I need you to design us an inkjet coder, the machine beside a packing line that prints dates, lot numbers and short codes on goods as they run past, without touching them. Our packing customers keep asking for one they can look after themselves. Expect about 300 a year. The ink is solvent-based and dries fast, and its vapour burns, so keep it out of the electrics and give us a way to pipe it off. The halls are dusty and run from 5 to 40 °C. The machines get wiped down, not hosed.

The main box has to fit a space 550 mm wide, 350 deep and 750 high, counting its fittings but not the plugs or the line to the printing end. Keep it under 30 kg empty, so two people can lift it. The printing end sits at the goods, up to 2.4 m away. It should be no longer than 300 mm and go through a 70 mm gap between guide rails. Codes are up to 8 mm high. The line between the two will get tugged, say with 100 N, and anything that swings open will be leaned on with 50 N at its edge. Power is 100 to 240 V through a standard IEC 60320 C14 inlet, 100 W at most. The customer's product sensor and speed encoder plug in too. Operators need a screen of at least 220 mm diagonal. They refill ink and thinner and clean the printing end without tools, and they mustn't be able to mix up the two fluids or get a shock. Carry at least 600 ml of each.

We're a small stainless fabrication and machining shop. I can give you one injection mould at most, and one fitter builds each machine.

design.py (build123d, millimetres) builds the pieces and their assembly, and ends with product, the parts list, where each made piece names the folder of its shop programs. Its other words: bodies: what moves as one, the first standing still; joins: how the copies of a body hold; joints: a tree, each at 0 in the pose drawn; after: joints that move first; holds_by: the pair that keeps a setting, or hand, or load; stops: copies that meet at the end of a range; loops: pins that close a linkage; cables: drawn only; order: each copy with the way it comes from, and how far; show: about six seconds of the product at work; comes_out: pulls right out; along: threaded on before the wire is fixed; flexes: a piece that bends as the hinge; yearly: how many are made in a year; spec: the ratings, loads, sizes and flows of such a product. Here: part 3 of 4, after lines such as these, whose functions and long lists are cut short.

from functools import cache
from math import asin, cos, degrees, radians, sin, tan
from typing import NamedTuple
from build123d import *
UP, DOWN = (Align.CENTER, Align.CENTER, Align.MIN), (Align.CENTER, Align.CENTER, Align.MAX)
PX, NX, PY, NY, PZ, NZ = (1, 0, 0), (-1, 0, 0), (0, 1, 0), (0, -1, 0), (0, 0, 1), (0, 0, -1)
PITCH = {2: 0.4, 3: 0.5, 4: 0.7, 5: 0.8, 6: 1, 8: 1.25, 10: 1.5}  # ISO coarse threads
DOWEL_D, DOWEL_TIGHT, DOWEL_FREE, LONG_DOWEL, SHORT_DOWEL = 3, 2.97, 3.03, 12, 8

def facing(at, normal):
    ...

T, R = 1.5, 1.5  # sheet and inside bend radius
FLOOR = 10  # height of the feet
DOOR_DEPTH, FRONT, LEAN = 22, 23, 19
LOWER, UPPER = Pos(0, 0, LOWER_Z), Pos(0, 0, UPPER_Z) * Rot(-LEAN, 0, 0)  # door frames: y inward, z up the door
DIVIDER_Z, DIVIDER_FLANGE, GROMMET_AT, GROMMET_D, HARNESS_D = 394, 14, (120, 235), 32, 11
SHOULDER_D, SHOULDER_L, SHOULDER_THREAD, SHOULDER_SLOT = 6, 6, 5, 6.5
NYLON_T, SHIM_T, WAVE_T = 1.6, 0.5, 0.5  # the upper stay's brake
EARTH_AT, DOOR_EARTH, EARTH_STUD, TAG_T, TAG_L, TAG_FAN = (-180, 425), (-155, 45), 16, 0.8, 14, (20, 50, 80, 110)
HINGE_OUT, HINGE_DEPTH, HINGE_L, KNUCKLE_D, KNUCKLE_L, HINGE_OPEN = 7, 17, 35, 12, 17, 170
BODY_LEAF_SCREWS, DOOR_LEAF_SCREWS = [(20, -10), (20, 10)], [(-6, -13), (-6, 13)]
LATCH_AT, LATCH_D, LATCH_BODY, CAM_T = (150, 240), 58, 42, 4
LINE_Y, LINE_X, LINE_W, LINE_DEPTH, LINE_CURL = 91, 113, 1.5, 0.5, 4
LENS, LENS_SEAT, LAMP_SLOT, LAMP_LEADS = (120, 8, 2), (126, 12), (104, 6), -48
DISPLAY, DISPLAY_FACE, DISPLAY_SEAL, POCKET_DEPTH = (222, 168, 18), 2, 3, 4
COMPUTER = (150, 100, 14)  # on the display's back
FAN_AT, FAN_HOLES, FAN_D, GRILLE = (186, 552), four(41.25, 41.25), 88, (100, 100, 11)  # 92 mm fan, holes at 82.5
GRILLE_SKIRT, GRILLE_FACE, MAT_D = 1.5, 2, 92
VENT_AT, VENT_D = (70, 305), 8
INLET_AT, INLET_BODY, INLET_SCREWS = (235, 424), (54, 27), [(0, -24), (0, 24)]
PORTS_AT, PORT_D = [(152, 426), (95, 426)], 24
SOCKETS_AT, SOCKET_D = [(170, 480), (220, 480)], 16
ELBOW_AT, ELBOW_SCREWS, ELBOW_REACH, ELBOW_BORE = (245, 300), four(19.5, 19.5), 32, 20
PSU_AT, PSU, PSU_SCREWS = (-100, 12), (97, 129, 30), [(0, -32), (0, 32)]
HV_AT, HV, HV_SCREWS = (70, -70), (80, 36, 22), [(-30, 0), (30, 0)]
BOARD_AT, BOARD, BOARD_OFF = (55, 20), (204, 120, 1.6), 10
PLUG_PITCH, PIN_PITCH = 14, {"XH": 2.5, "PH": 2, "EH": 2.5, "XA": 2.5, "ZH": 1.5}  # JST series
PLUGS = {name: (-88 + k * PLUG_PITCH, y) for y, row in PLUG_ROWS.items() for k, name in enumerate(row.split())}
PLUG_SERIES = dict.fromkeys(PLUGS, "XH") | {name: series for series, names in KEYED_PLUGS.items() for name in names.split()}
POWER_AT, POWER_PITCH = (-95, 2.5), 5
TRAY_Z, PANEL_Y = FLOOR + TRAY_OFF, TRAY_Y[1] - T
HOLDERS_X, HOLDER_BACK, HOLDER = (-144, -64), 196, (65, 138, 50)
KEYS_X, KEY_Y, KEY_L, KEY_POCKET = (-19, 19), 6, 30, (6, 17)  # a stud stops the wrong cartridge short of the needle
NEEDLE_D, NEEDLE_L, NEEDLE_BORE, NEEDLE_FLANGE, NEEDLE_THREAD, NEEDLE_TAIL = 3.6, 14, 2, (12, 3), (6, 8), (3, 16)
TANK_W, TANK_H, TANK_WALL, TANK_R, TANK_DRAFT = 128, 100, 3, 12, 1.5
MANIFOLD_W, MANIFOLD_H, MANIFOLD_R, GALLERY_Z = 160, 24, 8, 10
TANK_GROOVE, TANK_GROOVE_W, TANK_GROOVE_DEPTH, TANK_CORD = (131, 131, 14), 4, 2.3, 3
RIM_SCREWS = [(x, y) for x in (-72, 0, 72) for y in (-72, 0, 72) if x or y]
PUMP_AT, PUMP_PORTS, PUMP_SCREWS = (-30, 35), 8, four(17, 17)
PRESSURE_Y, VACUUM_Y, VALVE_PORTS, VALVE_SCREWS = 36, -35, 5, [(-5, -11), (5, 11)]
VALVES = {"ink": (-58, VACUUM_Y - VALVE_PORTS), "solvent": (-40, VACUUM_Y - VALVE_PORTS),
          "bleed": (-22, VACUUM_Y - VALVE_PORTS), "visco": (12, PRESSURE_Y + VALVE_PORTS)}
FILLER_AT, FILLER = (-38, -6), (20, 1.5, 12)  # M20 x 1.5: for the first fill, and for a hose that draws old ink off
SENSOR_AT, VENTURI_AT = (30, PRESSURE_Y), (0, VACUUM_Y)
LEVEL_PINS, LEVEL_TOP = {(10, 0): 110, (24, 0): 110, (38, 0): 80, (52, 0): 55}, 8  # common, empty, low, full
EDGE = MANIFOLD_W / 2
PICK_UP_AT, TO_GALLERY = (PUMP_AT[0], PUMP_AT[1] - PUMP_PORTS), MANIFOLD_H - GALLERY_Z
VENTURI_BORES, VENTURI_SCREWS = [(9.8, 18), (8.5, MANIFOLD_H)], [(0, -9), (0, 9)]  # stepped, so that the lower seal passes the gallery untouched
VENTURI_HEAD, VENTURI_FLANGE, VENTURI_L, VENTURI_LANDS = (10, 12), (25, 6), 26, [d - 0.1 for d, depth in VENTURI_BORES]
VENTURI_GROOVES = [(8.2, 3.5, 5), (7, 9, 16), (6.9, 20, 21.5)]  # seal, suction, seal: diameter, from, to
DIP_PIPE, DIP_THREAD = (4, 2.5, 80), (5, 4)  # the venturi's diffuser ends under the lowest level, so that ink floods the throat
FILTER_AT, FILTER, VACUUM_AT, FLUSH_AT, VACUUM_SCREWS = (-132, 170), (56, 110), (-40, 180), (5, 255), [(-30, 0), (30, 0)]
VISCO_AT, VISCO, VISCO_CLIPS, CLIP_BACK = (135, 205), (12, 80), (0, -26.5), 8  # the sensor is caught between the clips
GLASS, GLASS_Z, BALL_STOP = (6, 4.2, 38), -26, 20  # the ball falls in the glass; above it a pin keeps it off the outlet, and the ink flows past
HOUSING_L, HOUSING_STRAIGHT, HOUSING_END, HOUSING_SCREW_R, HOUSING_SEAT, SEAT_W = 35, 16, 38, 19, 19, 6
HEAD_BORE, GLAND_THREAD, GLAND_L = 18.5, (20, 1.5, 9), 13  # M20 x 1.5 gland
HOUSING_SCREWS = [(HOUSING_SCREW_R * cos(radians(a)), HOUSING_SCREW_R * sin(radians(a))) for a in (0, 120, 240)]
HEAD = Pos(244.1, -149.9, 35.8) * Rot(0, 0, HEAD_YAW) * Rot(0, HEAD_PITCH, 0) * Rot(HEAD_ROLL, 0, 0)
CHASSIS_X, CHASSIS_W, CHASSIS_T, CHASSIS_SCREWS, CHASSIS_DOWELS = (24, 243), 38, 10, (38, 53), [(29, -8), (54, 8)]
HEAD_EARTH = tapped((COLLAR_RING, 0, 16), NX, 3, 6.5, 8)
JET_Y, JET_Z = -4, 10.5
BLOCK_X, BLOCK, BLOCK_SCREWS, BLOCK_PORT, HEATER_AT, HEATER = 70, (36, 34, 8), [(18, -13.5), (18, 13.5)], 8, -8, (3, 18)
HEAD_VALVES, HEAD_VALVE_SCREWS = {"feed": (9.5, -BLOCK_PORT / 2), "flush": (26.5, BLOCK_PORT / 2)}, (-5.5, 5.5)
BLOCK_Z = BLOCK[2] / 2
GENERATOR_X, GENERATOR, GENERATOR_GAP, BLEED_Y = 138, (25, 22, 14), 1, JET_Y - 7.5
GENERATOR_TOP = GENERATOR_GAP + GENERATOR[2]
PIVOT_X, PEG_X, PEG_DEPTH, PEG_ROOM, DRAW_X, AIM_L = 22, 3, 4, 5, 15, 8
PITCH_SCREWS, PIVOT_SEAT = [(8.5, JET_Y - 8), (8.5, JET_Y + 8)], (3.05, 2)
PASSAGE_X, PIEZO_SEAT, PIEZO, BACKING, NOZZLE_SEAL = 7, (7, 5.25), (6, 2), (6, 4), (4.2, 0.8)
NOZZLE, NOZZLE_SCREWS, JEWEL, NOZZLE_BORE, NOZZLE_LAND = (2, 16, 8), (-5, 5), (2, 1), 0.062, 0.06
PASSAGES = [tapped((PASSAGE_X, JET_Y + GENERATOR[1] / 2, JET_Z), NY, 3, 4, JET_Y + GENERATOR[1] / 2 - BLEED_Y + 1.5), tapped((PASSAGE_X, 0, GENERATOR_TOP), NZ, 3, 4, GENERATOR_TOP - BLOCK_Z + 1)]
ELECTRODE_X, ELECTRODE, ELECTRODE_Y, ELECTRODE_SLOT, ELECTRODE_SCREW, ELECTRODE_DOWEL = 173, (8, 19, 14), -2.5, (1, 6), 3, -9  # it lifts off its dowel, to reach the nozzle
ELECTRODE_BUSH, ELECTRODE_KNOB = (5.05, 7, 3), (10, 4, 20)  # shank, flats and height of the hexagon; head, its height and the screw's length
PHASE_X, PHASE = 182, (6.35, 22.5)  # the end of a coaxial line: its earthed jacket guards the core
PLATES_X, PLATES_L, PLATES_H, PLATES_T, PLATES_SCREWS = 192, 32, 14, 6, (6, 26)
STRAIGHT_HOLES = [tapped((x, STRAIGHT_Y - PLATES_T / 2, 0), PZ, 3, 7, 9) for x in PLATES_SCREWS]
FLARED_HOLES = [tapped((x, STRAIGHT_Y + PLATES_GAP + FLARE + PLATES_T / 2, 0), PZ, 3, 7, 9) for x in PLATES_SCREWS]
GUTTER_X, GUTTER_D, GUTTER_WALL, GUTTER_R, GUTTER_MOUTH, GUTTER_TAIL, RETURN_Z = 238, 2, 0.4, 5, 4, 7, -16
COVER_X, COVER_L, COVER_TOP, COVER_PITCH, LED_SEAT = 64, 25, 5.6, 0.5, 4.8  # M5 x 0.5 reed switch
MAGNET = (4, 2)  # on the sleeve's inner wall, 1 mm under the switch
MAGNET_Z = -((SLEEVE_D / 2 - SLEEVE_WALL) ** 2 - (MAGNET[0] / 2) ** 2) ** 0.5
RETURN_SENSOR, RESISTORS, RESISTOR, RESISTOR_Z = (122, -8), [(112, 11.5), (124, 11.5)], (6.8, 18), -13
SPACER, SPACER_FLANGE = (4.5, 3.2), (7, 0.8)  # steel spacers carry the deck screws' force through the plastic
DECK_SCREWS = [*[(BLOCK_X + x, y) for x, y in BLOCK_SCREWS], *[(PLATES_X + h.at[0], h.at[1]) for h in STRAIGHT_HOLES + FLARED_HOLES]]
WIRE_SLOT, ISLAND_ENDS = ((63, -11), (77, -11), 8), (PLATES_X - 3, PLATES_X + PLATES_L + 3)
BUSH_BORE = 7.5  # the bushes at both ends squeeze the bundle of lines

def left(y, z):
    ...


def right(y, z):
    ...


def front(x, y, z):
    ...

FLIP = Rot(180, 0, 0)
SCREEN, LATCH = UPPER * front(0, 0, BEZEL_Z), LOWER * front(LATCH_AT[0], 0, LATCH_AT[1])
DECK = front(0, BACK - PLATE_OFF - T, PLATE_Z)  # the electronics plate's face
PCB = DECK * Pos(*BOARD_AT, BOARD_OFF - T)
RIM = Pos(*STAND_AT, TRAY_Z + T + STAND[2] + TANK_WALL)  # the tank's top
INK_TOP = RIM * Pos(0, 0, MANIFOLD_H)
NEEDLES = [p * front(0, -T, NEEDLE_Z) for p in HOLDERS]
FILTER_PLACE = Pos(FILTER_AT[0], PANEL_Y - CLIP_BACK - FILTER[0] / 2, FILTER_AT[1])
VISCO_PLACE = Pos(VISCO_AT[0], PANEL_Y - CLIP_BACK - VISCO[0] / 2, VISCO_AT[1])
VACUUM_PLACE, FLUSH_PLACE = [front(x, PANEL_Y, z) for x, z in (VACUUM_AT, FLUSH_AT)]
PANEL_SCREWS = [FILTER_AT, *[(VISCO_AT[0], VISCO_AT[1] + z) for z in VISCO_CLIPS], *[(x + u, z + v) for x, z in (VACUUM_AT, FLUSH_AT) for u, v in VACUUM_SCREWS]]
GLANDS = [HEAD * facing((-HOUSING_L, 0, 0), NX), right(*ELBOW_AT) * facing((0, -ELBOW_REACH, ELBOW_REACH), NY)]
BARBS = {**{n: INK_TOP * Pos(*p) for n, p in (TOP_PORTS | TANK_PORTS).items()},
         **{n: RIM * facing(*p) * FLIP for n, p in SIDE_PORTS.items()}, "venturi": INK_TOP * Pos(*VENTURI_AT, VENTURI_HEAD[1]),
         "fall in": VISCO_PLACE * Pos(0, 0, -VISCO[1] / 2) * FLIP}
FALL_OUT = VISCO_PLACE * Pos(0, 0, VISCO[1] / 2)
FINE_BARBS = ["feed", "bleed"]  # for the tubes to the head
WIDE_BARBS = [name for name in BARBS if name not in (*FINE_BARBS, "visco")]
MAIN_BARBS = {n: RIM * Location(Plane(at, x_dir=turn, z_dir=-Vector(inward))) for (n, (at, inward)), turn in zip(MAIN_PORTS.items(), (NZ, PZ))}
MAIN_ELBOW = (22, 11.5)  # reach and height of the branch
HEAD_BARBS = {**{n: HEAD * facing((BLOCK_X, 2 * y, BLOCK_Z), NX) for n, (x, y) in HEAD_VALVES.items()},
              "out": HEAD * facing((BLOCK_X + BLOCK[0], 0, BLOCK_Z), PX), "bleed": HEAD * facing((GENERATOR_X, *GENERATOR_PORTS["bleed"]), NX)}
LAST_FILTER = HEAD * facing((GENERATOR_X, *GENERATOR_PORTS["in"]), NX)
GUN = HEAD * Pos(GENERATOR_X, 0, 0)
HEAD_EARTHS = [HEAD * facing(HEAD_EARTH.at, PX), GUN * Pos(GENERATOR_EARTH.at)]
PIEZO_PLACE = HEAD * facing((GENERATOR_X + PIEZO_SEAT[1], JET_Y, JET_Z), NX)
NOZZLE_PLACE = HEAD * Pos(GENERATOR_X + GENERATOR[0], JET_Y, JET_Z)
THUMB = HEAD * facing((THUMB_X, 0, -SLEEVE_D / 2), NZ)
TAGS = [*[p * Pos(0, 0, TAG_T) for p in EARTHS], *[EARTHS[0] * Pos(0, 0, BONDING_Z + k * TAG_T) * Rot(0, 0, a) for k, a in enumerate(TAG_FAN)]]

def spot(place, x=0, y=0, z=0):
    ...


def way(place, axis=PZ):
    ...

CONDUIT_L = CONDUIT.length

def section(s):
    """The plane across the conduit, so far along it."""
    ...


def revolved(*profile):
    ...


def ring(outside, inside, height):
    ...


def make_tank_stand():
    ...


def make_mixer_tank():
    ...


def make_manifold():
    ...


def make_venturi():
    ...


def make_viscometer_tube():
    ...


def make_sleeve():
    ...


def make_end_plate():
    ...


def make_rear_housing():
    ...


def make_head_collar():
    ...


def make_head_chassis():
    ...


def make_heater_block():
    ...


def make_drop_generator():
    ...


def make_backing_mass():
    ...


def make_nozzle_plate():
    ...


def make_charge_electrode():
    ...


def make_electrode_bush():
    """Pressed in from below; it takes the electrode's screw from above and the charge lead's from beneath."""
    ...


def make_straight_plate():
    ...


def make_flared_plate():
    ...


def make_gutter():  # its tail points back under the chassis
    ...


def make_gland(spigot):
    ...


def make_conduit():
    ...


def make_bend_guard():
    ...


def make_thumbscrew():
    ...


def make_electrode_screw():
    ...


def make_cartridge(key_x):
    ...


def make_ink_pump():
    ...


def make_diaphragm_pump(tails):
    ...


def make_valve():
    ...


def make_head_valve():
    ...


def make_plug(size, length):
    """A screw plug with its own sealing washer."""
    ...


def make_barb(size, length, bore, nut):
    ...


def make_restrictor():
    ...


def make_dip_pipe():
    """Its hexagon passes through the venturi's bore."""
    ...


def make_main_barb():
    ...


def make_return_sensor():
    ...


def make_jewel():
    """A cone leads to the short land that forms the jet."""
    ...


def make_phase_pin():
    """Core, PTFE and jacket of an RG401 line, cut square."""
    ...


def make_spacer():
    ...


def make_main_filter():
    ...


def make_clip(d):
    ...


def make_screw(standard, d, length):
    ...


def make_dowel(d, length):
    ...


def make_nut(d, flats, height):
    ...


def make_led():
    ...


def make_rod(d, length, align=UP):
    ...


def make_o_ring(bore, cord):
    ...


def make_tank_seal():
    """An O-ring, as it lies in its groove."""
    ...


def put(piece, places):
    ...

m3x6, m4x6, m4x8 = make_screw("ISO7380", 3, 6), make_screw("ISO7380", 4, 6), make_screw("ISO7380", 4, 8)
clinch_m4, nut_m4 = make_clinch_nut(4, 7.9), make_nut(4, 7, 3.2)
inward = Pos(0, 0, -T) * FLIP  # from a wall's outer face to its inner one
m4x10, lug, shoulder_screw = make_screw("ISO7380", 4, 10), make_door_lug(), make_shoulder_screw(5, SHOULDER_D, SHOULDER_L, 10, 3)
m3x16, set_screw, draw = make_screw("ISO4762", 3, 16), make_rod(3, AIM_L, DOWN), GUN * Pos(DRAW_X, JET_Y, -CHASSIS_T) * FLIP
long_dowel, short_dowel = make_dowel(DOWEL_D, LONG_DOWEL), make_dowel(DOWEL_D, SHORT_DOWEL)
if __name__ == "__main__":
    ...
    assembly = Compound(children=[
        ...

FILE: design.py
        *put(make_nut(6, 10, 3.2), [p * inward for p in NEEDLES]),  # Needle nut
        NEEDLES[0] * Pos(0, 0, NEEDLE_FLANGE[1]) * make_cartridge(KEYS_X[0]),  # Cartridge-1
        NEEDLES[1] * Pos(0, 0, NEEDLE_FLANGE[1]) * make_cartridge(KEYS_X[1]),  # Solvent cartridge-1

        RIM * Pos(0, 0, -TANK_WALL) * make_tank_stand(),  # Tank stand-1
        *put(clinch_m4, [RIM * Pos(x, y, -TANK_WALL) * inward for x, y in RIM_SCREWS]),  # Rim nut
        RIM * make_mixer_tank(),  # Mixer tank-1
        RIM * Pos(0, 0, TANK_GROOVE_DEPTH / 2) * make_tank_seal(),  # Tank seal-1
        RIM * make_manifold(),  # Manifold-1
        *put(make_screw("ISO4762", 4, 35), [INK_TOP * Pos(p) for p in RIM_SCREWS]),  # Rim screw
        RIM * Pos(PICK_UP_AT) * revolved((2.5, 16), (4, 16), (4, 0), (6, 0), (6, -4), (4, -4), (4, -65), (12, -65), (12, -93), (11, -93), (11, -66), (2.5, -66)),  # Strainer-1
        INK_TOP * Pos(PUMP_AT) * make_ink_pump(),  # Ink pump-1
        *put(make_screw("ISO4762", 4, 16), [INK_TOP * Pos(PUMP_AT) * Pos(x, y, 8) for x, y in PUMP_SCREWS]),  # Pump screw
        *put(make_valve(), [INK_TOP * Pos(p) for p in VALVES.values()]),  # Solenoid valve
        *put(make_screw("ISO4762", 3, 12), [INK_TOP * Pos(p) * Pos(x, y, 6) for p in VALVES.values() for x, y in VALVE_SCREWS]),  # Valve screw
        INK_TOP * Pos(SENSOR_AT) * revolved((0, -10), (2.5, -10), (2.5, 0), (9, 0), (9, 36), (0, 36)),  # Pressure sensor-1
        INK_TOP * Pos(VENTURI_AT) * make_venturi(),  # Venturi-1
        INK_TOP * Pos(*VENTURI_AT, -12.5) * ring(3, 0.6, 4),  # Venturi jet-1

        INK_TOP * Pos(*VENTURI_AT, -VENTURI_L) * FLIP * make_dip_pipe(),  # Dip pipe-1
        INK_TOP * Pos(*VENTURI_AT, -sum(VENTURI_GROOVES[0][1:]) / 2) * make_o_ring(8, 1),  # Venturi head seal-1

        INK_TOP * Pos(*VENTURI_AT, -sum(VENTURI_GROOVES[2][1:]) / 2) * make_o_ring(6.7, 1),  # Venturi seal-1
        *put(make_screw("ISO4762", 3, 12), [INK_TOP * Pos(VENTURI_AT) * Pos(x, y, VENTURI_FLANGE[1]) for x, y in VENTURI_SCREWS]),  # Venturi screw
        RIM * facing((-EDGE, VACUUM_Y, GALLERY_Z), NX) * make_plug(8, 16),  # Gallery plug-1
        INK_TOP * Pos(FILLER_AT) * make_plug(FILLER[0], FILLER[2]),  # Filler cap-1
        *put(make_rod(4, 110, DOWN), [INK_TOP * Pos(*p, LEVEL_TOP) for p, length in LEVEL_PINS.items() if length == 110]),  # Long level pin
        INK_TOP * Pos(*list(LEVEL_PINS)[2], LEVEL_TOP) * make_rod(4, 80, DOWN),  # Middle level pin-1
        INK_TOP * Pos(*list(LEVEL_PINS)[3], LEVEL_TOP) * make_rod(4, 55, DOWN),  # Short level pin-1
        *put(nut_m4, [INK_TOP * Pos(p) for p in LEVEL_PINS]),  # Level nut
        *put(make_barb(5, 10, 2, 7), [BARBS[name] for name in WIDE_BARBS]),  # Barb
        *put(make_barb(5, 10, 1.2, 6), [BARBS[name] for name in FINE_BARBS]),  # Fine barb
        BARBS["visco"] * make_restrictor(),  # Restrictor-1
        *put(make_main_barb(), MAIN_BARBS.values()),  # Main barb
        *put(clinch_m4, [front(x, PANEL_Y, z) * inward for x, z in PANEL_SCREWS]),  # Panel nut
        *put(m4x10, [front(x, PANEL_Y - 4, z) for x, z in PANEL_SCREWS]),  # Panel screw
        FILTER_PLACE * make_clip(FILTER[0]),  # Filter clip-1
        FILTER_PLACE * make_main_filter(),  # Main filter-1
        VACUUM_PLACE * make_diaphragm_pump([(2, 1.2), (3, 2.2)]),  # Vacuum pump-1
        FLUSH_PLACE * make_diaphragm_pump([(7, 2), (6, 1.2)]),  # Flush pump-1
        *put(make_clip(VISCO[0]), [VISCO_PLACE * Pos(0, 0, z) for z in VISCO_CLIPS]),  # Viscometer clip
        VISCO_PLACE * make_viscometer_tube(),  # Viscometer tube-1
        VISCO_PLACE * Pos(0, 0, GLASS_Z) * ring(*GLASS),  # Viscometer glass-1
        VISCO_PLACE * facing((VISCO[0] / 2, 0, BALL_STOP), NX) * make_dowel(2, VISCO[0]),  # Ball stop-1
        FALL_OUT * make_barb(8, 16, 2, 7),  # Viscometer barb-1
        VISCO_PLACE * Pos(0, 0, 11.8 - VISCO[1] / 2) * Sphere(2),  # Viscometer ball-1
        VISCO_PLACE * Pos(0, 0, VISCO_CLIPS[1] + 8) * ring(24, VISCO[0] + 0.2, 10),  # Ball sensor-1
        GLANDS[0] * make_gland(GLAND_THREAD[0]),  # Head gland-1
        GLANDS[1] * make_gland(ELBOW_BORE - 0.2),  # Swivel gland-1
        Pos() * make_conduit(),  # Conduit-1
        Pos() * make_bend_guard(),  # Bend guard-1
        HEAD * make_rear_housing(),  # Rear housing-1
        *put(make_screw("ISO4762", 3, 25), [HEAD * facing((-HOUSING_SEAT, y, z), NX) for y, z in HOUSING_SCREWS]),  # Housing screw
        HEAD * make_head_collar(),  # Head collar-1
        HEAD * facing((0, 0, 0), PX) * ring(HEAD_BORE + 0.6, BUSH_BORE, 8),  # Collar bush-1
        *put(ring(6, 3.2, 0.5), HEAD_EARTHS),  # Head earth washer
        *put(m3x6, [p * Pos(0, 0, 0.5) for p in HEAD_EARTHS]),  # Head earth screw
        *put(long_dowel, [HEAD * Pos(x, y, -CHASSIS_T - LONG_DOWEL / 2) for x, y in CHASSIS_DOWELS]),  # Chassis dowel
        HEAD * make_head_chassis(),  # Head chassis-1
        *put(make_screw("ISO4762", 4, 20), [HEAD * Pos(x, 0, 0) for x in CHASSIS_SCREWS]),  # Chassis screw
        *put(make_spacer(), [HEAD * Pos(x, y, -CHASSIS_T) * FLIP for x, y in DECK_SCREWS]),  # Deck spacer
        *put(m3x16, [HEAD * Pos(x, y, -CHASSIS_T - SPACER_FLANGE[1]) * FLIP for x, y in DECK_SCREWS]),  # Deck screw
        HEAD * Pos(BLOCK_X, 0, 0) * make_heater_block(),  # Heater block-1
        HEAD * facing((BLOCK_X + BLOCK[0], HEATER_AT, BLOCK_Z), NX) * make_rod(*HEATER),  # Heater-1
        *put(make_head_valve(), [HEAD * Pos(BLOCK_X + x, y, BLOCK[2]) for x, y in HEAD_VALVES.values()]),  # Head valve
        *put(make_screw("ISO4762", 2, 10), [HEAD * Pos(BLOCK_X + x + u, y, BLOCK[2] + 6) for x, y in HEAD_VALVES.values() for u in HEAD_VALVE_SCREWS]),  # Head valve screw
        *put(make_barb(3, 3, 1, 4), HEAD_BARBS.values()),  # Head barb
        LAST_FILTER * revolved((0.5, -3), (1.5, -3), (1.5, 0), (3, 0), (3, 8), (2, 8), (2, 12), (0.5, 12)),  # Last filter-1
        GUN * make_drop_generator(),  # Drop generator-1
        *put(make_plug(3, 3), [GUN * facing(h.at, h.way) * FLIP for h in PASSAGES]),  # Passage plug
        GUN * Pos(PIVOT_X, JET_Y, -PIVOT_SEAT[1]) * short_dowel,  # Generator pivot-1
        GUN * Pos(PEG_X, JET_Y, GENERATOR_GAP + PEG_DEPTH - LONG_DOWEL) * long_dowel,  # Generator peg-1
        *put(set_screw, [GUN * facing((x, y, GENERATOR_GAP - AIM_L), NZ) for x, y in PITCH_SCREWS]),  # Pitch screw
        *put(set_screw, [GUN * facing((PEG_X, JET_Y + side * (DOWEL_D / 2 + AIM_L), -CHASSIS_T / 2), (0, side, 0)) for side in (-1, 1)]),  # Yaw screw
        draw * ring(7, 3.2, SHIM_T),  # Generator washer-1
        draw * Pos(0, 0, SHIM_T) * ring(7, 3.2, WAVE_T),  # Generator wave washer-1
        draw * Pos(0, 0, SHIM_T + WAVE_T + 0.2) * m3x16,  # Generator screw-1
        PIEZO_PLACE * make_rod(*PIEZO),  # Piezo-1
        PIEZO_PLACE * Pos(0, 0, PIEZO[1]) * make_backing_mass(),  # Backing mass-1
        NOZZLE_PLACE * facing((-NOZZLE_SEAL[1] / 2, 0, 0), PX) * make_o_ring(2, 1),  # Nozzle seal-1
        NOZZLE_PLACE * make_nozzle_plate(),  # Nozzle plate-1
        NOZZLE_PLACE * facing((0, 0, 0), PX) * make_jewel(),  # Jewel-1
        *put(make_screw("ISO4762", 2, 6), [NOZZLE_PLACE * facing((NOZZLE[0], y, 0), PX) for y in NOZZLE_SCREWS]),  # Nozzle screw
        HEAD * Pos(ELECTRODE_X, 0, 0) * make_charge_electrode(),  # Charge electrode-1
        HEAD * Pos(ELECTRODE_X, ELECTRODE_SCREW, 0) * make_electrode_bush(),  # Electrode bush-1
        HEAD * Pos(ELECTRODE_X, ELECTRODE_SCREW, ELECTRODE[2]) * make_electrode_screw(),  # Electrode screw-1
        HEAD * Pos(ELECTRODE_X, ELECTRODE_SCREW, -CHASSIS_T - ELECTRODE_BUSH[2]) * FLIP * m3x6,  # Charge screw-1
        HEAD * Pos(ELECTRODE_X, ELECTRODE_DOWEL, -SHORT_DOWEL / 2) * short_dowel,  # Electrode dowel-1
        HEAD * Pos(ELECTRODE_X, JET_Y, -LED_SEAT) * make_led(),  # Strobe LED-1
        HEAD * Pos(PHASE_X, JET_Y, JET_Z - 1) * make_phase_pin(),  # Phase pin-1
        *put(make_rod(*RESISTOR), [HEAD * Pos(x, y, RESISTOR_Z) for x, y in RESISTORS]),  # Plate resistor
        HEAD * Pos(PLATES_X, 0, 0) * make_straight_plate(),  # Straight plate-1
        HEAD * Pos(PLATES_X, 0, 0) * make_flared_plate(),  # Flared plate-1
        HEAD * Pos(GUTTER_X, JET_Y, JET_Z) * make_gutter(),  # Gutter-1
        HEAD * facing((GUTTER_X, JET_Y - GUTTER_D / 2 - AIM_L, -CHASSIS_T / 2), NY) * set_screw,  # Gutter screw-1
        HEAD * Pos(*RETURN_SENSOR, -CHASSIS_T) * FLIP * make_return_sensor(),  # Gutter sensor-1
        HEAD * Pos(COVER_X, 0, COVER_TOP) * make_rod(5, COVER_L, DOWN),  # Cover sensor-1
        HEAD * Pos(COVER_X, 0, -CHASSIS_T) * FLIP * make_nut(5, 7, 2.5),  # Sensor nut-1
        HEAD * make_sleeve(),  # Sleeve-1
        HEAD * Pos(COVER_X, 0, MAGNET_Z) * make_rod(*MAGNET),  # Cover magnet-1
        HEAD * make_end_plate(),  # End plate-1
        THUMB * make_thumbscrew(),  # Thumbscrew-1
    ])


# Wires and tubes
def on(body, place, *points):
    return [(body, spot(place, *p)) for p in points]


def inside(*points):
    return on("cabinet", Pos(), *points)


def in_head(*points):
    return on("head", HEAD, *points)


def cable(d, finish, route):
    ahead = [(route[min(k + 1, len(route) - 1)][1] - route[max(k - 1, 0)][1]).normalized() for k in range(len(route))]
    return {"d": d, "finish": finish, "through": [[body, list(at), list(to)] for (body, at), to in zip(route, ahead)]}


def tube(*route, d=4):
    return cable(d, "white plastic", [p for leg in route for p in leg])


def mouth(place, size, body="cabinet", lead=10):
    """From a barb's tip, straight away from it."""
    return on(body, place, (0, 0, 2.6 * size), (0, 0, 2.6 * size + lead))


def umbilical(lane):
    """Out through the elbow, along the conduit and into the head's collar."""
    off = Vector(0.6 * lane ** 0.5, 0).rotate(Axis.Z, 137.5 * lane)
    along = [("conduit", section(CONDUIT_L * k / 60).from_local_coords(off)) for k in range(60, -1, -1)]
    elbow = on("cabinet", right(*ELBOW_AT), (off.X, off.Y, -25), (off.X, off.Y, 8), (off.X, -6, ELBOW_REACH - 6))
    return elbow + along + in_head((-20, off.X, off.Y), (9, off.X, off.Y), (28, off.X, 6), (42, off.X, 7))


def leads(plug, route, ends, d=1.2):
    """One wire from each pin of a plug on the board to each terminal of a part."""
    (x, y), pitch = PLUGS[plug], PIN_PITCH[PLUG_SERIES[plug]]
    return [cable(d, colour + " rubber", on("cabinet", PCB, (x + k * pitch, y, BOARD[2]), (x + k * pitch, y, 28)) + route(k) + end)
            for k, (colour, end) in enumerate(zip(("red", "black", "blue", "yellow"), ends))]


def terminals(body, place, height, count=2, lead=12):
    return [on(body, place, (x, 0, height + lead), (x, 0, height)) for x in [3 * k - 1.5 * (count - 1) for k in range(count)]]


def direct(k):
    return []


def downstairs(k):
    return inside(*[(GROMMET_AT[0] + 2 * k - 3, GROMMET_AT[1], DIVIDER_Z + z) for z in (40, 0, -60)])


def to_head(lane):
    return lambda k: downstairs(k) + umbilical(lane + k)


def to_door(k):
    """A loop hangs behind the hinge, and pays out as the upper door opens."""
    return inside((-110, 170 + 2 * k, 570), (-75, 185 + 2 * k, 465), (-90, 145 + 2 * k, 410), (-115, 95 + 2 * k, 435)) + on("upper door", UPPER, (-140, 45, 50 + 2 * k))


def down_slot():
    return in_head((54, WIRE_SLOT[0][1] - 1, 2), (66, WIRE_SLOT[0][1] - 1, -6), (80, WIRE_SLOT[0][1] + 1, -14))


def under_deck(x, y, z=-CHASSIS_T - SPACER_FLANGE[1] - 3):
    return down_slot() + in_head(*[(u, y / 4 + 2, -17) for u in (100, 140, x - 8) if 85 < u < x], (x, y, z))


def over_deck(x, y, z):
    return in_head(*[(u, y / 3, 19.5) for u in (BLOCK_X - 8, BLOCK_X + 2, BLOCK_X + 20, BLOCK_X + 34, GENERATOR_X) if u < x], (x, y, z))


def supply_screw(k):
    return on("cabinet", DECK * Pos(PSU_AT), (9.5 * k - 30, -PSU[1] / 2 - 15, 15), (9.5 * k - 30, -PSU[1] / 2, 15))


def module_lead(x):
    return on("cabinet", DECK * Pos(HV_AT), (x, 0, HV[2] + 12), (x, 0, HV[2]))


def inlet_tab(x):
    return on("cabinet", left(*INLET_AT), (x, 0, -30), (x, 0, -42))


def earth_tag(k, body="cabinet"):
    return on(body, TAGS[k], (TAG_L - 1, 0, TAG_T / 2), (TAG_L + 8, 0, 10))


def generator_earth():
    return over_deck(GENERATOR_X + 8, 8, GENERATOR_TOP + 1.5) + on("head", HEAD_EARTHS[1], (0, 3, 0.25))


def needle_tail(k):
    return on("cabinet", NEEDLES[k], (0, 0, -NEEDLE_TAIL[1]), (0, 0, -NEEDLE_TAIL[1] - 8))


def pump_port(place, x):
    return on("cabinet", place, (x, 26, 19), (x, 40, 19))


def pump_motor(place):
    return [on("cabinet", place, (0, 30, 48)) + end for end in terminals("cabinet", place * facing((0, -16, 19), NY) * Rot(0, -90, 0) * Pos(30, 0), 14)]


def main_port(name):
    return on("cabinet", MAIN_BARBS[name], *[(MAIN_ELBOW[0] + x, 0, MAIN_ELBOW[1]) for x in (0, 30)])


def return_port(side):
    return in_head(*[(RETURN_SENSOR[0] + side * x, RETURN_SENSOR[1], RETURN_Z) for x in (12, 18)])


def filter_port(z):
    return on("cabinet", FILTER_PLACE, (0, 0, z * (FILTER[1] / 2 + 16)), (0, 0, z * (FILTER[1] / 2 + 30)))

DISPLAY_BACK = DISPLAY[2] + COMPUTER[2] - DISPLAY_FACE
PLATE_LEADS = [(PLATES_X + holes[0].at[0], holes[0].at[1]) for holes in (STRAIGHT_HOLES, FLARED_HOLES)]
WIRES = [
    cable(2.5, "brown rubber", inlet_tab(16) + supply_screw(0)), cable(2.5, "blue rubber", inlet_tab(0) + supply_screw(1)),
    cable(2.5, "green rubber", inlet_tab(-16) + earth_tag(0)[::-1]), cable(2.5, "green rubber", earth_tag(4) + supply_screw(2)),
    cable(2.5, "green rubber", earth_tag(3) + inside((0, 240, 420)) + downstairs(0) + inside((-140, 70, 300), (-170, 40, 170)) + earth_tag(1, "lower door")[::-1]),
    cable(2.5, "green rubber", earth_tag(6) + to_door(9)[1:] + earth_tag(2, "upper door")[::-1]),

    *[cable(2, colour, supply_screw(3 + k)[::-1] + on("cabinet", PCB, (-110, -85, 30), (POWER_AT[0], POWER_AT[1] - k * POWER_PITCH, 30), (POWER_AT[0], POWER_AT[1] - k * POWER_PITCH, BOARD[2])))
      for k, colour in enumerate(("red rubber", "black rubber"))],
    *leads("fan", direct, terminals("cabinet", left(*FAN_AT) * FLIP * Pos(0, 30), T + 25)),
    *leads("display", to_door, terminals("upper door", SCREEN * FLIP * Pos(-50, 0), DISPLAY_BACK, 4)),
    *[cable(3.5, "black rubber", on("cabinet", left(*at), (0, 0, -14), (0, 0, -40)) + to_door(5 + 2 * k)[1:] + terminals("upper door", SCREEN * FLIP * Pos(20 * k, 0), DISPLAY_BACK, 1)[0])
      for k, at in enumerate(PORTS_AT)],  # USB
    *leads("lamp", to_door, [on("upper door", SCREEN * Pos(LAMP_LEADS, y - LINE_Y), (-10, 0, -25), (0, 0, -4), (0.5, 0, 1), (4, 0, 1)) for y in (-1, 1)]),
    *[w for plug, at in zip(("trigger", "encoder"), SOCKETS_AT) for w in leads(plug, direct, terminals("cabinet", right(*at) * FLIP, 12, 3))],
    *leads("hv", direct, [module_lead(x) for x in (-30, -25, -20)]), *leads("bias", direct, [module_lead(x) for x in (-10, -5)]),
    *leads("pump", downstairs, terminals("cabinet", INK_TOP * Pos(PUMP_AT), 95)),
    *leads("vacuum", downstairs, pump_motor(VACUUM_PLACE)), *leads("rinse", downstairs, pump_motor(FLUSH_PLACE)),
    *[w for plug, at in VALVES.items() for w in leads(plug, lambda k: downstairs(k) + inside((100, 150, 290)), terminals("cabinet", INK_TOP * Pos(at), 42))],
    *leads("pressure", downstairs, terminals("cabinet", INK_TOP * Pos(SENSOR_AT), 36, 3)),
    *leads("level", downstairs, [on("cabinet", INK_TOP * Pos(p), (0, 0, 70), (0, 0, LEVEL_TOP)) for p in LEVEL_PINS]),
    *leads("ball", downstairs, terminals("cabinet", VISCO_PLACE * facing((0, 0, VISCO_CLIPS[1] / 2), NY), 12, 3)),
    *[w for k, (plug, (x, y)) in enumerate(HEAD_VALVES.items()) for w in leads(plug, to_head(4 + 2 * k), [over_deck(BLOCK_X + x, y + v, BLOCK[2] + 10) for v in (-2, 2)], 0.8)],
    *leads("heater", to_head(8), [over_deck(BLOCK_X + 41, HEATER_AT + v, 14) + in_head((BLOCK_X + 40, HEATER_AT + v, 6), (BLOCK_X + BLOCK[0], HEATER_AT + v, BLOCK_Z)) for v in (-0.7, 0.7)], 0.8),
    *leads("piezo", to_head(10), [over_deck(GENERATOR_X - 8, JET_Y, 13) + on("head", PIEZO_PLACE, (0, 0, PIEZO[1] + BACKING[1])), generator_earth()], 0.8),
    *leads("charge", to_head(12), [under_deck(ELECTRODE_X, ELECTRODE_SCREW, -CHASSIS_T - ELECTRODE_BUSH[2] - 1.6), generator_earth()], 0.8),
    *leads("phase", to_head(14), [under_deck(PHASE_X, JET_Y + v, JET_Z - 1 - PHASE[1]) for v in (0, 3)], 0.8),  # core and screen
    *leads("strobe", to_head(16), [under_deck(ELECTRODE_X + v, JET_Y, -14) + in_head((ELECTRODE_X + v, JET_Y, -LED_SEAT - 4)) for v in (-0.8, 0.8)], 0.8),
    *leads("cover", to_head(18), [in_head((COVER_X - 6, v, 9), (COVER_X, v, COVER_TOP)) for v in (-1, 1)], 0.8),
    *leads("gutter", to_head(24), [under_deck(RETURN_SENSOR[0] + v, RETURN_SENSOR[1] + 3, RETURN_Z) for v in (-3, 3)], 0.8),
    # Minus and plus; the resistors sit in the head, so that the long leads' charge can't reach a spark
    *[cable(1.6, "red rubber", module_lead(20 + 10 * k)[::-1] + to_head(21)(k) + in_head((BLOCK_X - 4, 14, 11), (x - 6, 14, 11), (x, y, RESISTOR_Z + RESISTOR[1]))) for k, (x, y) in enumerate(RESISTORS)],
    *[cable(1.6, "red rubber", in_head((x, y, RESISTOR_Z), (x + 6, y - 3, -16.5), (at[0] - 10, 7, -17), (*at, -CHASSIS_T - SPACER_FLANGE[1] - 3))) for (x, y), at in zip(RESISTORS, PLATE_LEADS)],
    cable(1.6, "green rubber", earth_tag(5) + inside((0, 245, 425)) + to_head(23)(0)[:-1] + on("head", HEAD * Pos(HEAD_EARTH.at), (10, 4, -2), (0.25, 3, 0))),
    *[cable(0.8, "green rubber", on("head", HEAD * Pos(HEAD_EARTH.at), (0.25, -3, 0), (20, -6, -6)) + end)  # earths the heater block and the gutter
      for end in (under_deck(*DECK_SCREWS[0]), under_deck(GUTTER_X - GUTTER_R, JET_Y + GUTTER_D / 2, RETURN_Z))],
    cable(2, "green rubber", supply_screw(4)[::-1] + supply_screw(2)),  # earths 0 V, and the ink with it
]
TUBES = [
    tube(main_port("pump"), inside((30, 246, 70), (2, 252, 58), (-45, 256, 52), (-92, 252, 47), (-120, 246, 58)), filter_port(-1)[::-1], d=6),
    tube(filter_port(1), inside((-120, 238, 292), (-85, 226, 310), (15, 205, 312), (115, 190, 306), (152, 186, 282), (163.5, 186, 245)), main_port("filter")[::-1], d=6),
    tube(mouth(BARBS["drive"], 5, lead=30), mouth(BARBS["venturi"], 5, lead=25)[::-1]),
    *[tube(needle_tail(k), inside((x + 18, 236, 60), (-26, 226, 105 + 5 * k), *[(-22, y, 155 + 5 * k) for y in (185, 130, 70)]), mouth(BARBS[name], 5, lead=5)[::-1])
      for k, (name, x) in enumerate(zip(("ink", "solvent"), HOLDERS_X))],
    tube(mouth(BARBS["visco"], 5, lead=4), inside((92, 264, 136), (114, 266, 116)), mouth(BARBS["fall in"], 5, lead=15)[::-1]),
    tube(mouth(FALL_OUT, 8), inside((140, 235, 296), (125, 150, 270)), mouth(BARBS["overflow"], 5, lead=30)[::-1]),
    tube(pump_port(VACUUM_PLACE, 10), inside((-28, 235, 243), (10, 150, 250)), mouth(BARBS["return"], 5, lead=40)[::-1]),
    tube(mouth(BARBS["vent"], 5, lead=60), on("cabinet", right(*VENT_AT), (0, -10, -55), (0, 0, -28), (0, 0, -20))),  # it rises all the way, so that condensate runs back
    tube(mouth(BARBS["flush"], 5, lead=60), inside((10, 160, 310), (-5, 235, 320)), pump_port(FLUSH_PLACE, -10)[::-1]),
    *[tube(start, umbilical(k), mouth(HEAD_BARBS[name], 3, "head", 4)[::-1], d=2.4)
      for k, (name, start) in enumerate(zip(HEAD_VALVES, (mouth(BARBS["feed"], 5, lead=60), pump_port(FLUSH_PLACE, 10) + inside((45, 255, 318)))))],
    tube(mouth(BARBS["bleed"], 5), inside((60, 50, 230), (120, 140, 290)), umbilical(2), in_head((BLOCK_X - 6, -14, 12), (BLOCK_X + 40, -14, 12)), mouth(HEAD_BARBS["bleed"], 3, "head", 4)[::-1], d=2.4),
    tube(pump_port(VACUUM_PLACE, -10), inside((-45, 250, 300), (20, 235, 330)), umbilical(3), down_slot(), return_port(-1)[::-1], d=2.4),
    tube(return_port(1), in_head((PHASE_X, JET_Y - 4, RETURN_Z - 1), *[(GUTTER_X - GUTTER_R - GUTTER_TAIL - x, JET_Y, RETURN_Z) for x in (15, 0)]), d=2.4),
    tube(mouth(HEAD_BARBS["out"], 3, "head", 1), on("head", LAST_FILTER, (0, 0, 13), (0, 0, 12)), d=2.4),
]


def made(name, material, finish, **more):
    return {name: {"folder": name.lower().replace(" ", "_"), "material": material, "finish": finish, **more}}


def unit(name, finish, material, grams, *threads, **more):
    return {"bought": name, "finish": finish, "material": material, "grams": grams, "threads": list(threads), **more}


def thread(male, d, start, end, pitch=None):
    """Between two points, or two heights on the piece's axis."""
    start, end = [p if isinstance(p, tuple) else (0, 0, p) for p in (start, end)]
    return {"male": male, "d": d, "pitch": pitch or PITCH[d], "from": start, "to": end}


def stainless(name, grade="stainless steel 316"):
    return {"bought": name, "finish": "stainless steel", "material": grade}


def each(name, last, first=1):
    return [f"{name}-{k}" for k in range(first, last + 1)]


def joined(how, host, *copies):
    return [[c, host, how] for c in copies]


def barbs(*names):
    return [f"Fine barb-{FINE_BARBS.index(n) + 1}" if n in FINE_BARBS else f"Barb-{WIDE_BARBS.index(n) + 1}" for n in names]


def step(copies, side=None, travel=30, **more):
    return {"put": copies if isinstance(copies, list) else [copies], **({"from": list(side), "travel": travel} if side else {}), **more}


def group(name, steps, side=None, travel=30, **more):
    return [{"group": name, "steps": steps}, step("@" + name, side, travel, **more)]


S304, S316, STEEL, BLACK, ACETAL = "stainless steel 304", "stainless steel 316", "stainless steel", "black plastic", "acetal (POM)"
PIECES = {name: piece for entry in [
    *[made(name, S304, STEEL) for name in ("Shell", "Front frame", "Divider", "Lower lip", "Upper lip", "Door lug", "Lower door", "Upper door",
                                           "Lower bar", "Upper bar", "Stay", "Stay rail", "Display clamp", "Electronics plate", "Ink tray", "Cartridge ramp", "Cartridge holder", "Tank stand", "Head collar", "Electrode bush")],
    *[made(name, S316, STEEL) for name in ("Needle", "Venturi", "Heater block", "Drop generator", "Backing mass", "Nozzle plate", "Charge electrode", "Straight plate", "Flared plate", "Gutter")],
    *[made(name, S304, "polished stainless steel") for name in ("Sleeve", "End plate")],
    *[made(name, "foam", "black foam") for name in ("Lower gasket", "Upper gasket", "Display gasket", "Bezel gasket")],
    *[made(name, ACETAL, "#55575e plastic") for name in ("Rear housing", "Head chassis")],
    made("Bezel", "ABS", "#26282d plastic"), made("Status lens", "acrylic", "#707880 plastic"), made("Badge", "acrylic", "#22303c plastic"),
    made("Control board", "FR4", "green plastic"), made("Mixer tank", "PP", "white plastic"),
    made("Viscometer tube", ACETAL, "white plastic"),
    made("Manifold", ACETAL, "white plastic", threads=[thread(False, 4, (*p, MANIFOLD_H), (*p, MANIFOLD_H - 10)) for p in LEVEL_PINS]),
] for name, piece in entry.items()} | {
    **{name: stainless(size, "stainless steel 420") for size, names in {  # hardened, to clinch in stainless sheet
        "CLINCH M4": ("Elbow nut", "Rim nut", "Panel nut"), "CLINCH M5": ("Foot nut",), "STUD M4x16": ("Earth stud",), "STUD M4x30": ("Key stud",),
        "STANDOFF M4x12": ("Plate standoff",), "STANDOFF M4x20": ("Tray standoff",), "STANDOFF M3x10": ("Board standoff",)}.items() for name in names},
    **{name: stainless(size) for size, names in {
        "ISO7380 M3x6": ("Board screw", "Supply screw", "Edge screw", "Head earth screw", "Charge screw"), "ISO7380 M3x8": ("Bezel screw",), "ISO7380 M4x6": ("Body leaf screw",), "ISO7380 M4x14": ("Door leaf screw",),
        "ISO7380 M4x8": ("Plate screw", "Tray screw"), "ISO7380 M4x10": ("Grille screw", "Elbow screw", "Panel screw"), "ISO7380 M5x8": ("Cam screw",),
        "ISO4762 M2x6": ("Nozzle screw",), "ISO4762 M2x10": ("Head valve screw",), "ISO4762 M3x12": ("Valve screw", "Venturi screw"), "ISO4762 M3x16": ("Deck screw", "Generator screw"),
        "ISO4762 M3x25": ("Housing screw",), "ISO4762 M4x16": ("Pump screw",), "ISO4762 M4x20": ("Chassis screw",), "ISO4762 M4x35": ("Fan screw", "Rim screw"),
        "ISO10642 M3x10": ("Inlet screw",), "ISO4032 M3": ("Inlet nut",), "ISO4032 M4": ("Earth nut", "Bonding nut", "Level nut"), "ISO4035 M6": ("Needle nut",), "ISO4035 M8": ("Vent nut",),
        "ISO2338 3x12": ("Chassis dowel", "Generator peg"), "ISO2338 3x8": ("Generator pivot", "Electrode dowel"), "ISO2338 2x12": ("Ball stop",), "ISO7089 M3": ("Generator washer",),
        "ISO4026 M3x8": ("Gutter screw", "Pitch screw", "Yaw screw"), "ROD M4x110": ("Long level pin",), "ROD M4x80": ("Middle level pin",), "ROD M4x55": ("Short level pin",)}.items() for name in names},
    **{name: {"bought": size, "material": "rubber EPDM"} for name, size in (("Venturi head seal", "ORING 8x1"), ("Venturi seal", "ORING 6.7x1"), ("Nozzle seal", "ORING 2x1"))},
    "Bezel insert": {"bought": "INSERT M3x5"}, "Strobe LED": {"bought": "LED 3"},
    **dict.fromkeys(("Door screw", "Pivot screw", "Slide screw"), unit("shoulder screw 6 x 6, M5 x 5, class A2-70, with locking patch", STEEL, S304, 4, thread(True, 5, 0, -SHOULDER_THREAD))),
    "Tray stud": unit("shoulder screw 5 x 2, M4 x 5 with locking patch", STEEL, S304, 2, thread(True, 4, 0, -SHOULDER_THREAD)),
    "Friction washer": {"bought": "NYLON M6"}, "Stay shim": unit("shim washer DIN 988 6 x 12 x 0.5", STEEL, S304, 0.3),
    "Stay wave washer": stainless("DIN137 M6", "stainless spring steel 301"), "Generator wave washer": stainless("DIN137 M3", "stainless spring steel 301"),
    "Deck spacer": unit("knurled flanged compression limiter M3 x 10", STEEL, S304, 0.8),
    "Sensor nut": unit("lock nut M5 x 0.5", STEEL, S304, 0.5, thread(False, 5, 0, 2.5, COVER_PITCH)),
    "Earth tag": unit("crimp ring terminal M4", "tin", "copper", 0.6),
    "Filler cap": unit("screw cap M20 x 1.5 with seal", "white plastic", "PP", 8, thread(True, FILLER[0], 0, -FILLER[2], FILLER[1])),
    "Vent union": unit("bulkhead tube union M8 with seal, for an extraction hose", STEEL, S316, 12, thread(True, VENT_D, 0, -10)),
    "Viscometer glass": unit("precision-bore glass tube 6 x 4.2 x 38, bore within 0.01", "clear", "glass", 1.2),
    "Elbow bush": unit("split strain-relief bush for a 20 bore", "black rubber", "rubber EPDM", 2),
    "Collar bush": unit("split strain-relief bush for an 18.5 bore", "black rubber", "rubber EPDM", 2),
    "Hinge pin": unit("grooved pin 4 x 35", STEEL, S304, 3.5),
    "Tank seal": unit("O-ring 156 x 3", "black rubber", "rubber EPDM", 4),
    "Gallery plug": unit("screw plug M8 x 16 with seal", STEEL, S316, 10, thread(True, 8, 0, -16)),
    "Passage plug": unit("screw plug M3 with seal", STEEL, S316, 0.5, thread(True, 3, 0, -3)),
    "Head earth washer": unit("serrated lock washer M3", STEEL, S304, 0.1),
    "Viscometer ball": stainless("BALL 4") | {"rattles": True},
    "Foot": unit("rubber foot 30 x 10 with M5 stud", "black rubber", "rubber", 10, thread(True, 5, FLOOR, FLOOR + 6)),
    "Grommet": unit("split sealing grommet for a 32 hole, shut round the harness with sealant", "black rubber", "rubber EPDM", 4),
    "Lamp grommet": unit("rubber grommet for a 5 hole", "black rubber", "rubber EPDM", 0.1),
    "Grille": unit("filter guard for a 92 mm fan, snap-on cover", "#3c3c3a plastic", "ABS", 15),
    "Grille base": unit("filter guard for a 92 mm fan, base", "#3c3c3a plastic", "ABS", 28, *[thread(False, 4, (x, y, 0), (x, y, GRILLE[2] - GRILLE_FACE)) for x, y in FAN_HOLES]),
    "Filter mat": unit("open-cell air filter mat", "#151515 foam", "foam", 2),
    **dict.fromkeys(("Fan frame", "Fan rotor"), unit("fan 92 x 25, 24 V 2 W", BLACK, "PBT-GF30", 45)),
    "Handle": unit("snap-in recessed handle 110 x 47", "#3c3c3a plastic", "ABS", 24),
    "Mains inlet": unit("IEC 60320 C14 inlet 250 V 10 A with switch and 5 x 20 fuse T2A", BLACK, "PA6-GF30 V0", 30),
    "Data port": unit("sealed USB-A panel socket M24", BLACK, "PA6", 16, thread(True, PORT_D, 0, -14, 1.5), thread(True, 22, 4, 15, 1.5)),
    "Port cap": unit("tethered screw cap M22", BLACK, "PA6", 8, thread(False, 22, 4, 15, 1.5)),
    "Port nut": unit("lock nut M24 x 1.5", BLACK, "PA6", 2, thread(False, PORT_D, 0, 4, 1.5)),
    "Signal socket": unit("circular panel socket M16, 3 poles", "nickel", "brass C360", 14, thread(True, SOCKET_D, 0, -12, 1)),
    "Socket nut": unit("lock nut M16 x 1", "nickel", "brass C360", 3, thread(False, SOCKET_D, 0, 3, 1)),
    "Elbow": unit("flanged conduit elbow with seal and swivel gland", BLACK, "PA6", 30),
    "Swivel gland": unit("flanged conduit elbow with seal and swivel gland", "chrome", "brass C360", 45),
    "Head gland": unit("conduit gland M20 x 1.5", "chrome", "brass C360", 45, thread(True, 20, 0, -GLAND_THREAD[2], 1.5)),
    "Conduit": unit("corrugated conduit 22 mm, 2.7 m", "#55575c plastic", "PA6", 200, flexible=True),
    "Bend guard": unit("spiral bend guard for 22 mm conduit", "chrome", "stainless spring steel 301", 50, flexible=True),
    "Rating plate": unit("self-adhesive label, blank", "white plastic", "PET", 2),
    "Earth washer": unit("serrated lock washer M4", STEEL, S304, 0.3),
    "Door stud": unit("weld stud M4 x 10", STEEL, S304, 1, thread(True, 4, 0, 10)),
    "Body leaf": unit("cabinet hinge 35, body leaf", "chrome", "zinc", 50, *[thread(False, 4, (HINGE_OUT, y, z), (HINGE_OUT - 6, y, z)) for y, z in BODY_LEAF_SCREWS]),
    "Door leaf": unit("cabinet hinge 35, door leaf", "chrome", "zinc", 21, *[thread(False, 4, (HINGE_OUT, y, z), (HINGE_OUT - 6, y, z)) for y, z in DOOR_LEAF_SCREWS]),
    "Latch housing": unit("recessed quarter-turn latch", "#33363a plastic", "PA6-GF30", 34, thread(True, LATCH_BODY, 0, -20, 1.5)),
    "Latch knob": unit("recessed quarter-turn latch", BLACK, "zinc", 36, thread(False, 5, -FRONT - T - CAM_T, 10 - FRONT - T - CAM_T)),
    "Latch nut": unit("lock nut M42 x 1.5", BLACK, "PA6-GF30", 4, thread(False, LATCH_BODY, 0, 5, 1.5)),
    "Latch cam": unit("latch cam 43, 8 mm square", STEEL, S304, 26),
    "Status lamp": unit("self-adhesive LED strip lamp 24 V 0.5 W", "white plastic", "PC", 2),
    "Display": unit("10 inch touch display with panel computer, 24 V 10 W", "#7f8b93 plastic", "glass", 850),
    "Power supply": unit("enclosed power supply 100-240 V to 24 V 100 W", "aluminium", "aluminium 5052-H32", 340, *[thread(False, 3, (x, y, 0), (x, y, 6)) for x, y in PSU_SCREWS]),
    "High voltage module": unit("potted isolated converter 24 V 3 W to +-4 kV through 30 Mohm, and 250 V, with plug-in leads and a leakage trip output", BLACK, "PBT-GF30 V0", 110, *[thread(False, 3, (x, y, 0), (x, y, 6)) for x, y in HV_SCREWS]),
    "Plate resistor": unit("insulated high-voltage resistor 30 Mohm 10 kV, 6.8 x 18", "#7fa6c9 plastic", "ceramic", 1.5),
    "Phase pin": unit("semi-rigid coaxial line RG401, 22.5 long", "tin", "copper", 3),

    "Gutter sensor": unit("in-line conductivity sensor, barbs 2, stud M3", "white plastic", "PPS-GF40", 1.5, thread(True, 3, 0, -6)),
    "Cartridge": unit("750 ml ink cartridge with septum, keyed left", "white plastic", "HDPE", 55),
    "Solvent cartridge": unit("750 ml solvent cartridge with septum, keyed right", "white plastic", "HDPE", 55),
    "Strainer": unit("pick-up pipe M8 with 30 um strainer", STEEL, S316, 30, thread(True, 8, 16, 0)),
    "Ink pump": unit("magnetically coupled gear pump 24 V 25 W, with face seals and a built-in relief valve at 4.5 bar", STEEL, S316, 450),
    "Vacuum pump": unit("PTFE diaphragm vacuum pump 24 V 8 W", BLACK, "PPS-GF40", 190),
    "Flush pump": unit("PTFE diaphragm liquid pump 24 V 5 W, with union nuts and a built-in relief valve at 3 bar", BLACK, "PPS-GF40", 190),
    "Solenoid valve": unit("solenoid valve 2/2 normally closed, 24 V 2 W, with face seal", BLACK, "PPS-GF40", 45),
    "Head valve": unit("miniature solenoid valve 2/2 normally closed, 24 V 1 W, with face seal", BLACK, "PPS-GF40", 8),
    "Pressure sensor": unit("pressure sensor 0-6 bar, M5 x 10 with seal, 5 V", STEEL, S316, 40, thread(True, 5, 0, -10)),
    "Barb": unit("tube fitting M5 x 10 with seal and union nut, for tube 4", STEEL, S316, 2.5, thread(True, 5, 0, -10)),
    "Fine barb": unit("tube fitting M5 x 10 with seal and union nut, for tube 2.4", STEEL, S316, 2.5, thread(True, 5, 0, -10)),
    "Main barb": unit("swivel elbow fitting M8 x 16 with seal and union nut, for tube 6", STEEL, S316, 25, thread(True, 8, 0, -16)),

    "Viscometer barb": unit("tube fitting M8 x 16 with seal and union nut, for tube 4", STEEL, S316, 12, thread(True, 8, 0, -16)),
    "Head barb": unit("tube fitting M3 with seal and union nut, for tube 2.4", STEEL, S316, 0.5, thread(True, 3, 0, -3)),
    "Last filter": unit("screw-in filter fitting M3 with union nut, 10 um", STEEL, S316, 2, thread(True, 3, 0, -3)),
    "Venturi jet": unit("screw-in orifice M3 with sealing patch, bore 0.6", STEEL, S316, 0.2, thread(True, 3, 0, 4)),
    "Dip pipe": unit("nozzle pipe 4 x 2.5 x 80, M5 x 4 with seal and locking patch", STEEL, S316, 6, thread(True, DIP_THREAD[0], 0, -DIP_THREAD[1])),
    "Restrictor": unit("orifice fitting M5 x 10, bore 0.25, with seal and union nut, for tube 4", STEEL, S316, 2.5, thread(True, 5, 0, -10)),
    "Main filter": unit("filter capsule 3 um with pulse damper and union nuts", "white plastic", "PP", 70),
    "Filter clip": unit("pipe clip 56", BLACK, "PA6", 9),
    "Viscometer clip": unit("pipe clip 12", BLACK, "PA6", 3),
    "Ball sensor": unit("inductive ring sensor 12 mm, PNP 24 V", BLACK, "PBT-GF30", 10),
    "Heater": unit("self-regulating PTC cartridge heater 24 V 8 W, 45 C", STEEL, S304, 1),
    "Piezo": unit("piezo disc 6 x 2", "#d8d0b0 plastic", "ceramic", 0.4),
    "Jewel": unit("ruby orifice 62 um, conical, land 60 um", "#b01030 plastic", "glass", 0.02),
    "Cover magnet": unit("samarium-cobalt magnet 4 x 2 in a stainless can", STEEL, S304, 0.2),
    "Cover sensor": unit("reed switch M5 x 0.5, normally open, 24 V, worked from its end", STEEL, S304, 3, thread(True, 5, 0, -COVER_L, COVER_PITCH)),
    "Thumbscrew": unit("knurled thumbscrew M4 x 12", STEEL, S304, 7, thread(True, 4, 0, -12)),
    "Electrode screw": unit("knurled thumbscrew M3 x 20", STEEL, S304, 3.5, thread(True, 3, 0, -ELECTRODE_KNOB[2])),
}
JET, ABOVE, ACROSS, OUTWARD, UP_SLOPE = way(HEAD, PX), way(HEAD), way(HEAD, PY), way(UPPER, NY), way(UPPER)
RAMP_UP = way(NEEDLES[0])
CABINET_STEPS = [
    step("Shell-1"), step([*each("Plate standoff", 4), "Earth stud-1"], PY), step(each("Elbow nut", 4), NX), step("Divider-1", NY, 300),
    *group("front", [step("Front frame-1"), step(each("Foot nut", 4), PZ), step(each("Tray standoff", 4), NZ),
                     *[step(c, NY) for c in each("Lower lip", 2)], *[step(c, OUTWARD) for c in each("Upper lip", 2)],
                     step("Door lug-1", OUTWARD), step("Door lug-2", NZ), step("Door lug-3", -UP_SLOPE)], NY, 300),
    step(each("Foot", 4), NZ), step(each("Tray stud", 2), PZ),
    *[step(c, path=[(0, -30, 0), (60, 0, 80), (0, -300, 0)]) for c in ("Earth washer-1", "Earth tag-1", "Earth nut-1", *each("Earth tag", 7, 4), "Earth washer-4", "Bonding nut-1")],
    step("Grille base-1", NX), step(["Fan frame-1", "Fan rotor-1"], PX), step(each("Fan screw", 4), PX, 40), step("Filter mat-1", NX), step("Grille-1", NX),
    step("Grille base-2", PX), step(each("Grille screw", 4), NX), step("Filter mat-2", PX), step("Grille-2", PX), step("Vent union-1", PX), step("Vent nut-1", NX),
    step(["Handle-1", "Mains inlet-1", *each("Data port", 2), "Rating plate-1"], NX, 40), step([*each("Inlet screw", 2), *each("Port cap", 2)], NX),
    step([*each("Inlet nut", 2), *each("Port nut", 2)], path=[(60, 0, 0), (0, 0, 80), (0, -300, 0)]), step(["Elbow-1", "Swivel gland-1", *each("Signal socket", 2)], PX), step(each("Elbow screw", 4), PX),
    step([*each("Socket nut", 2), "Elbow bush-1"], NX), step(each("Body leaf", 4), NX), step(each("Body leaf screw", 8), PX),
    *group("electronics", [step("Electronics plate-1"), step(each("Board standoff", 6), PY), step(["Power supply-1", "High voltage module-1", "Control board-1"], NY),
                           step(each("Supply screw", 4), PY), step(each("Board screw", 6), NY)], NY, 300), step(each("Plate screw", 4), NY),
]
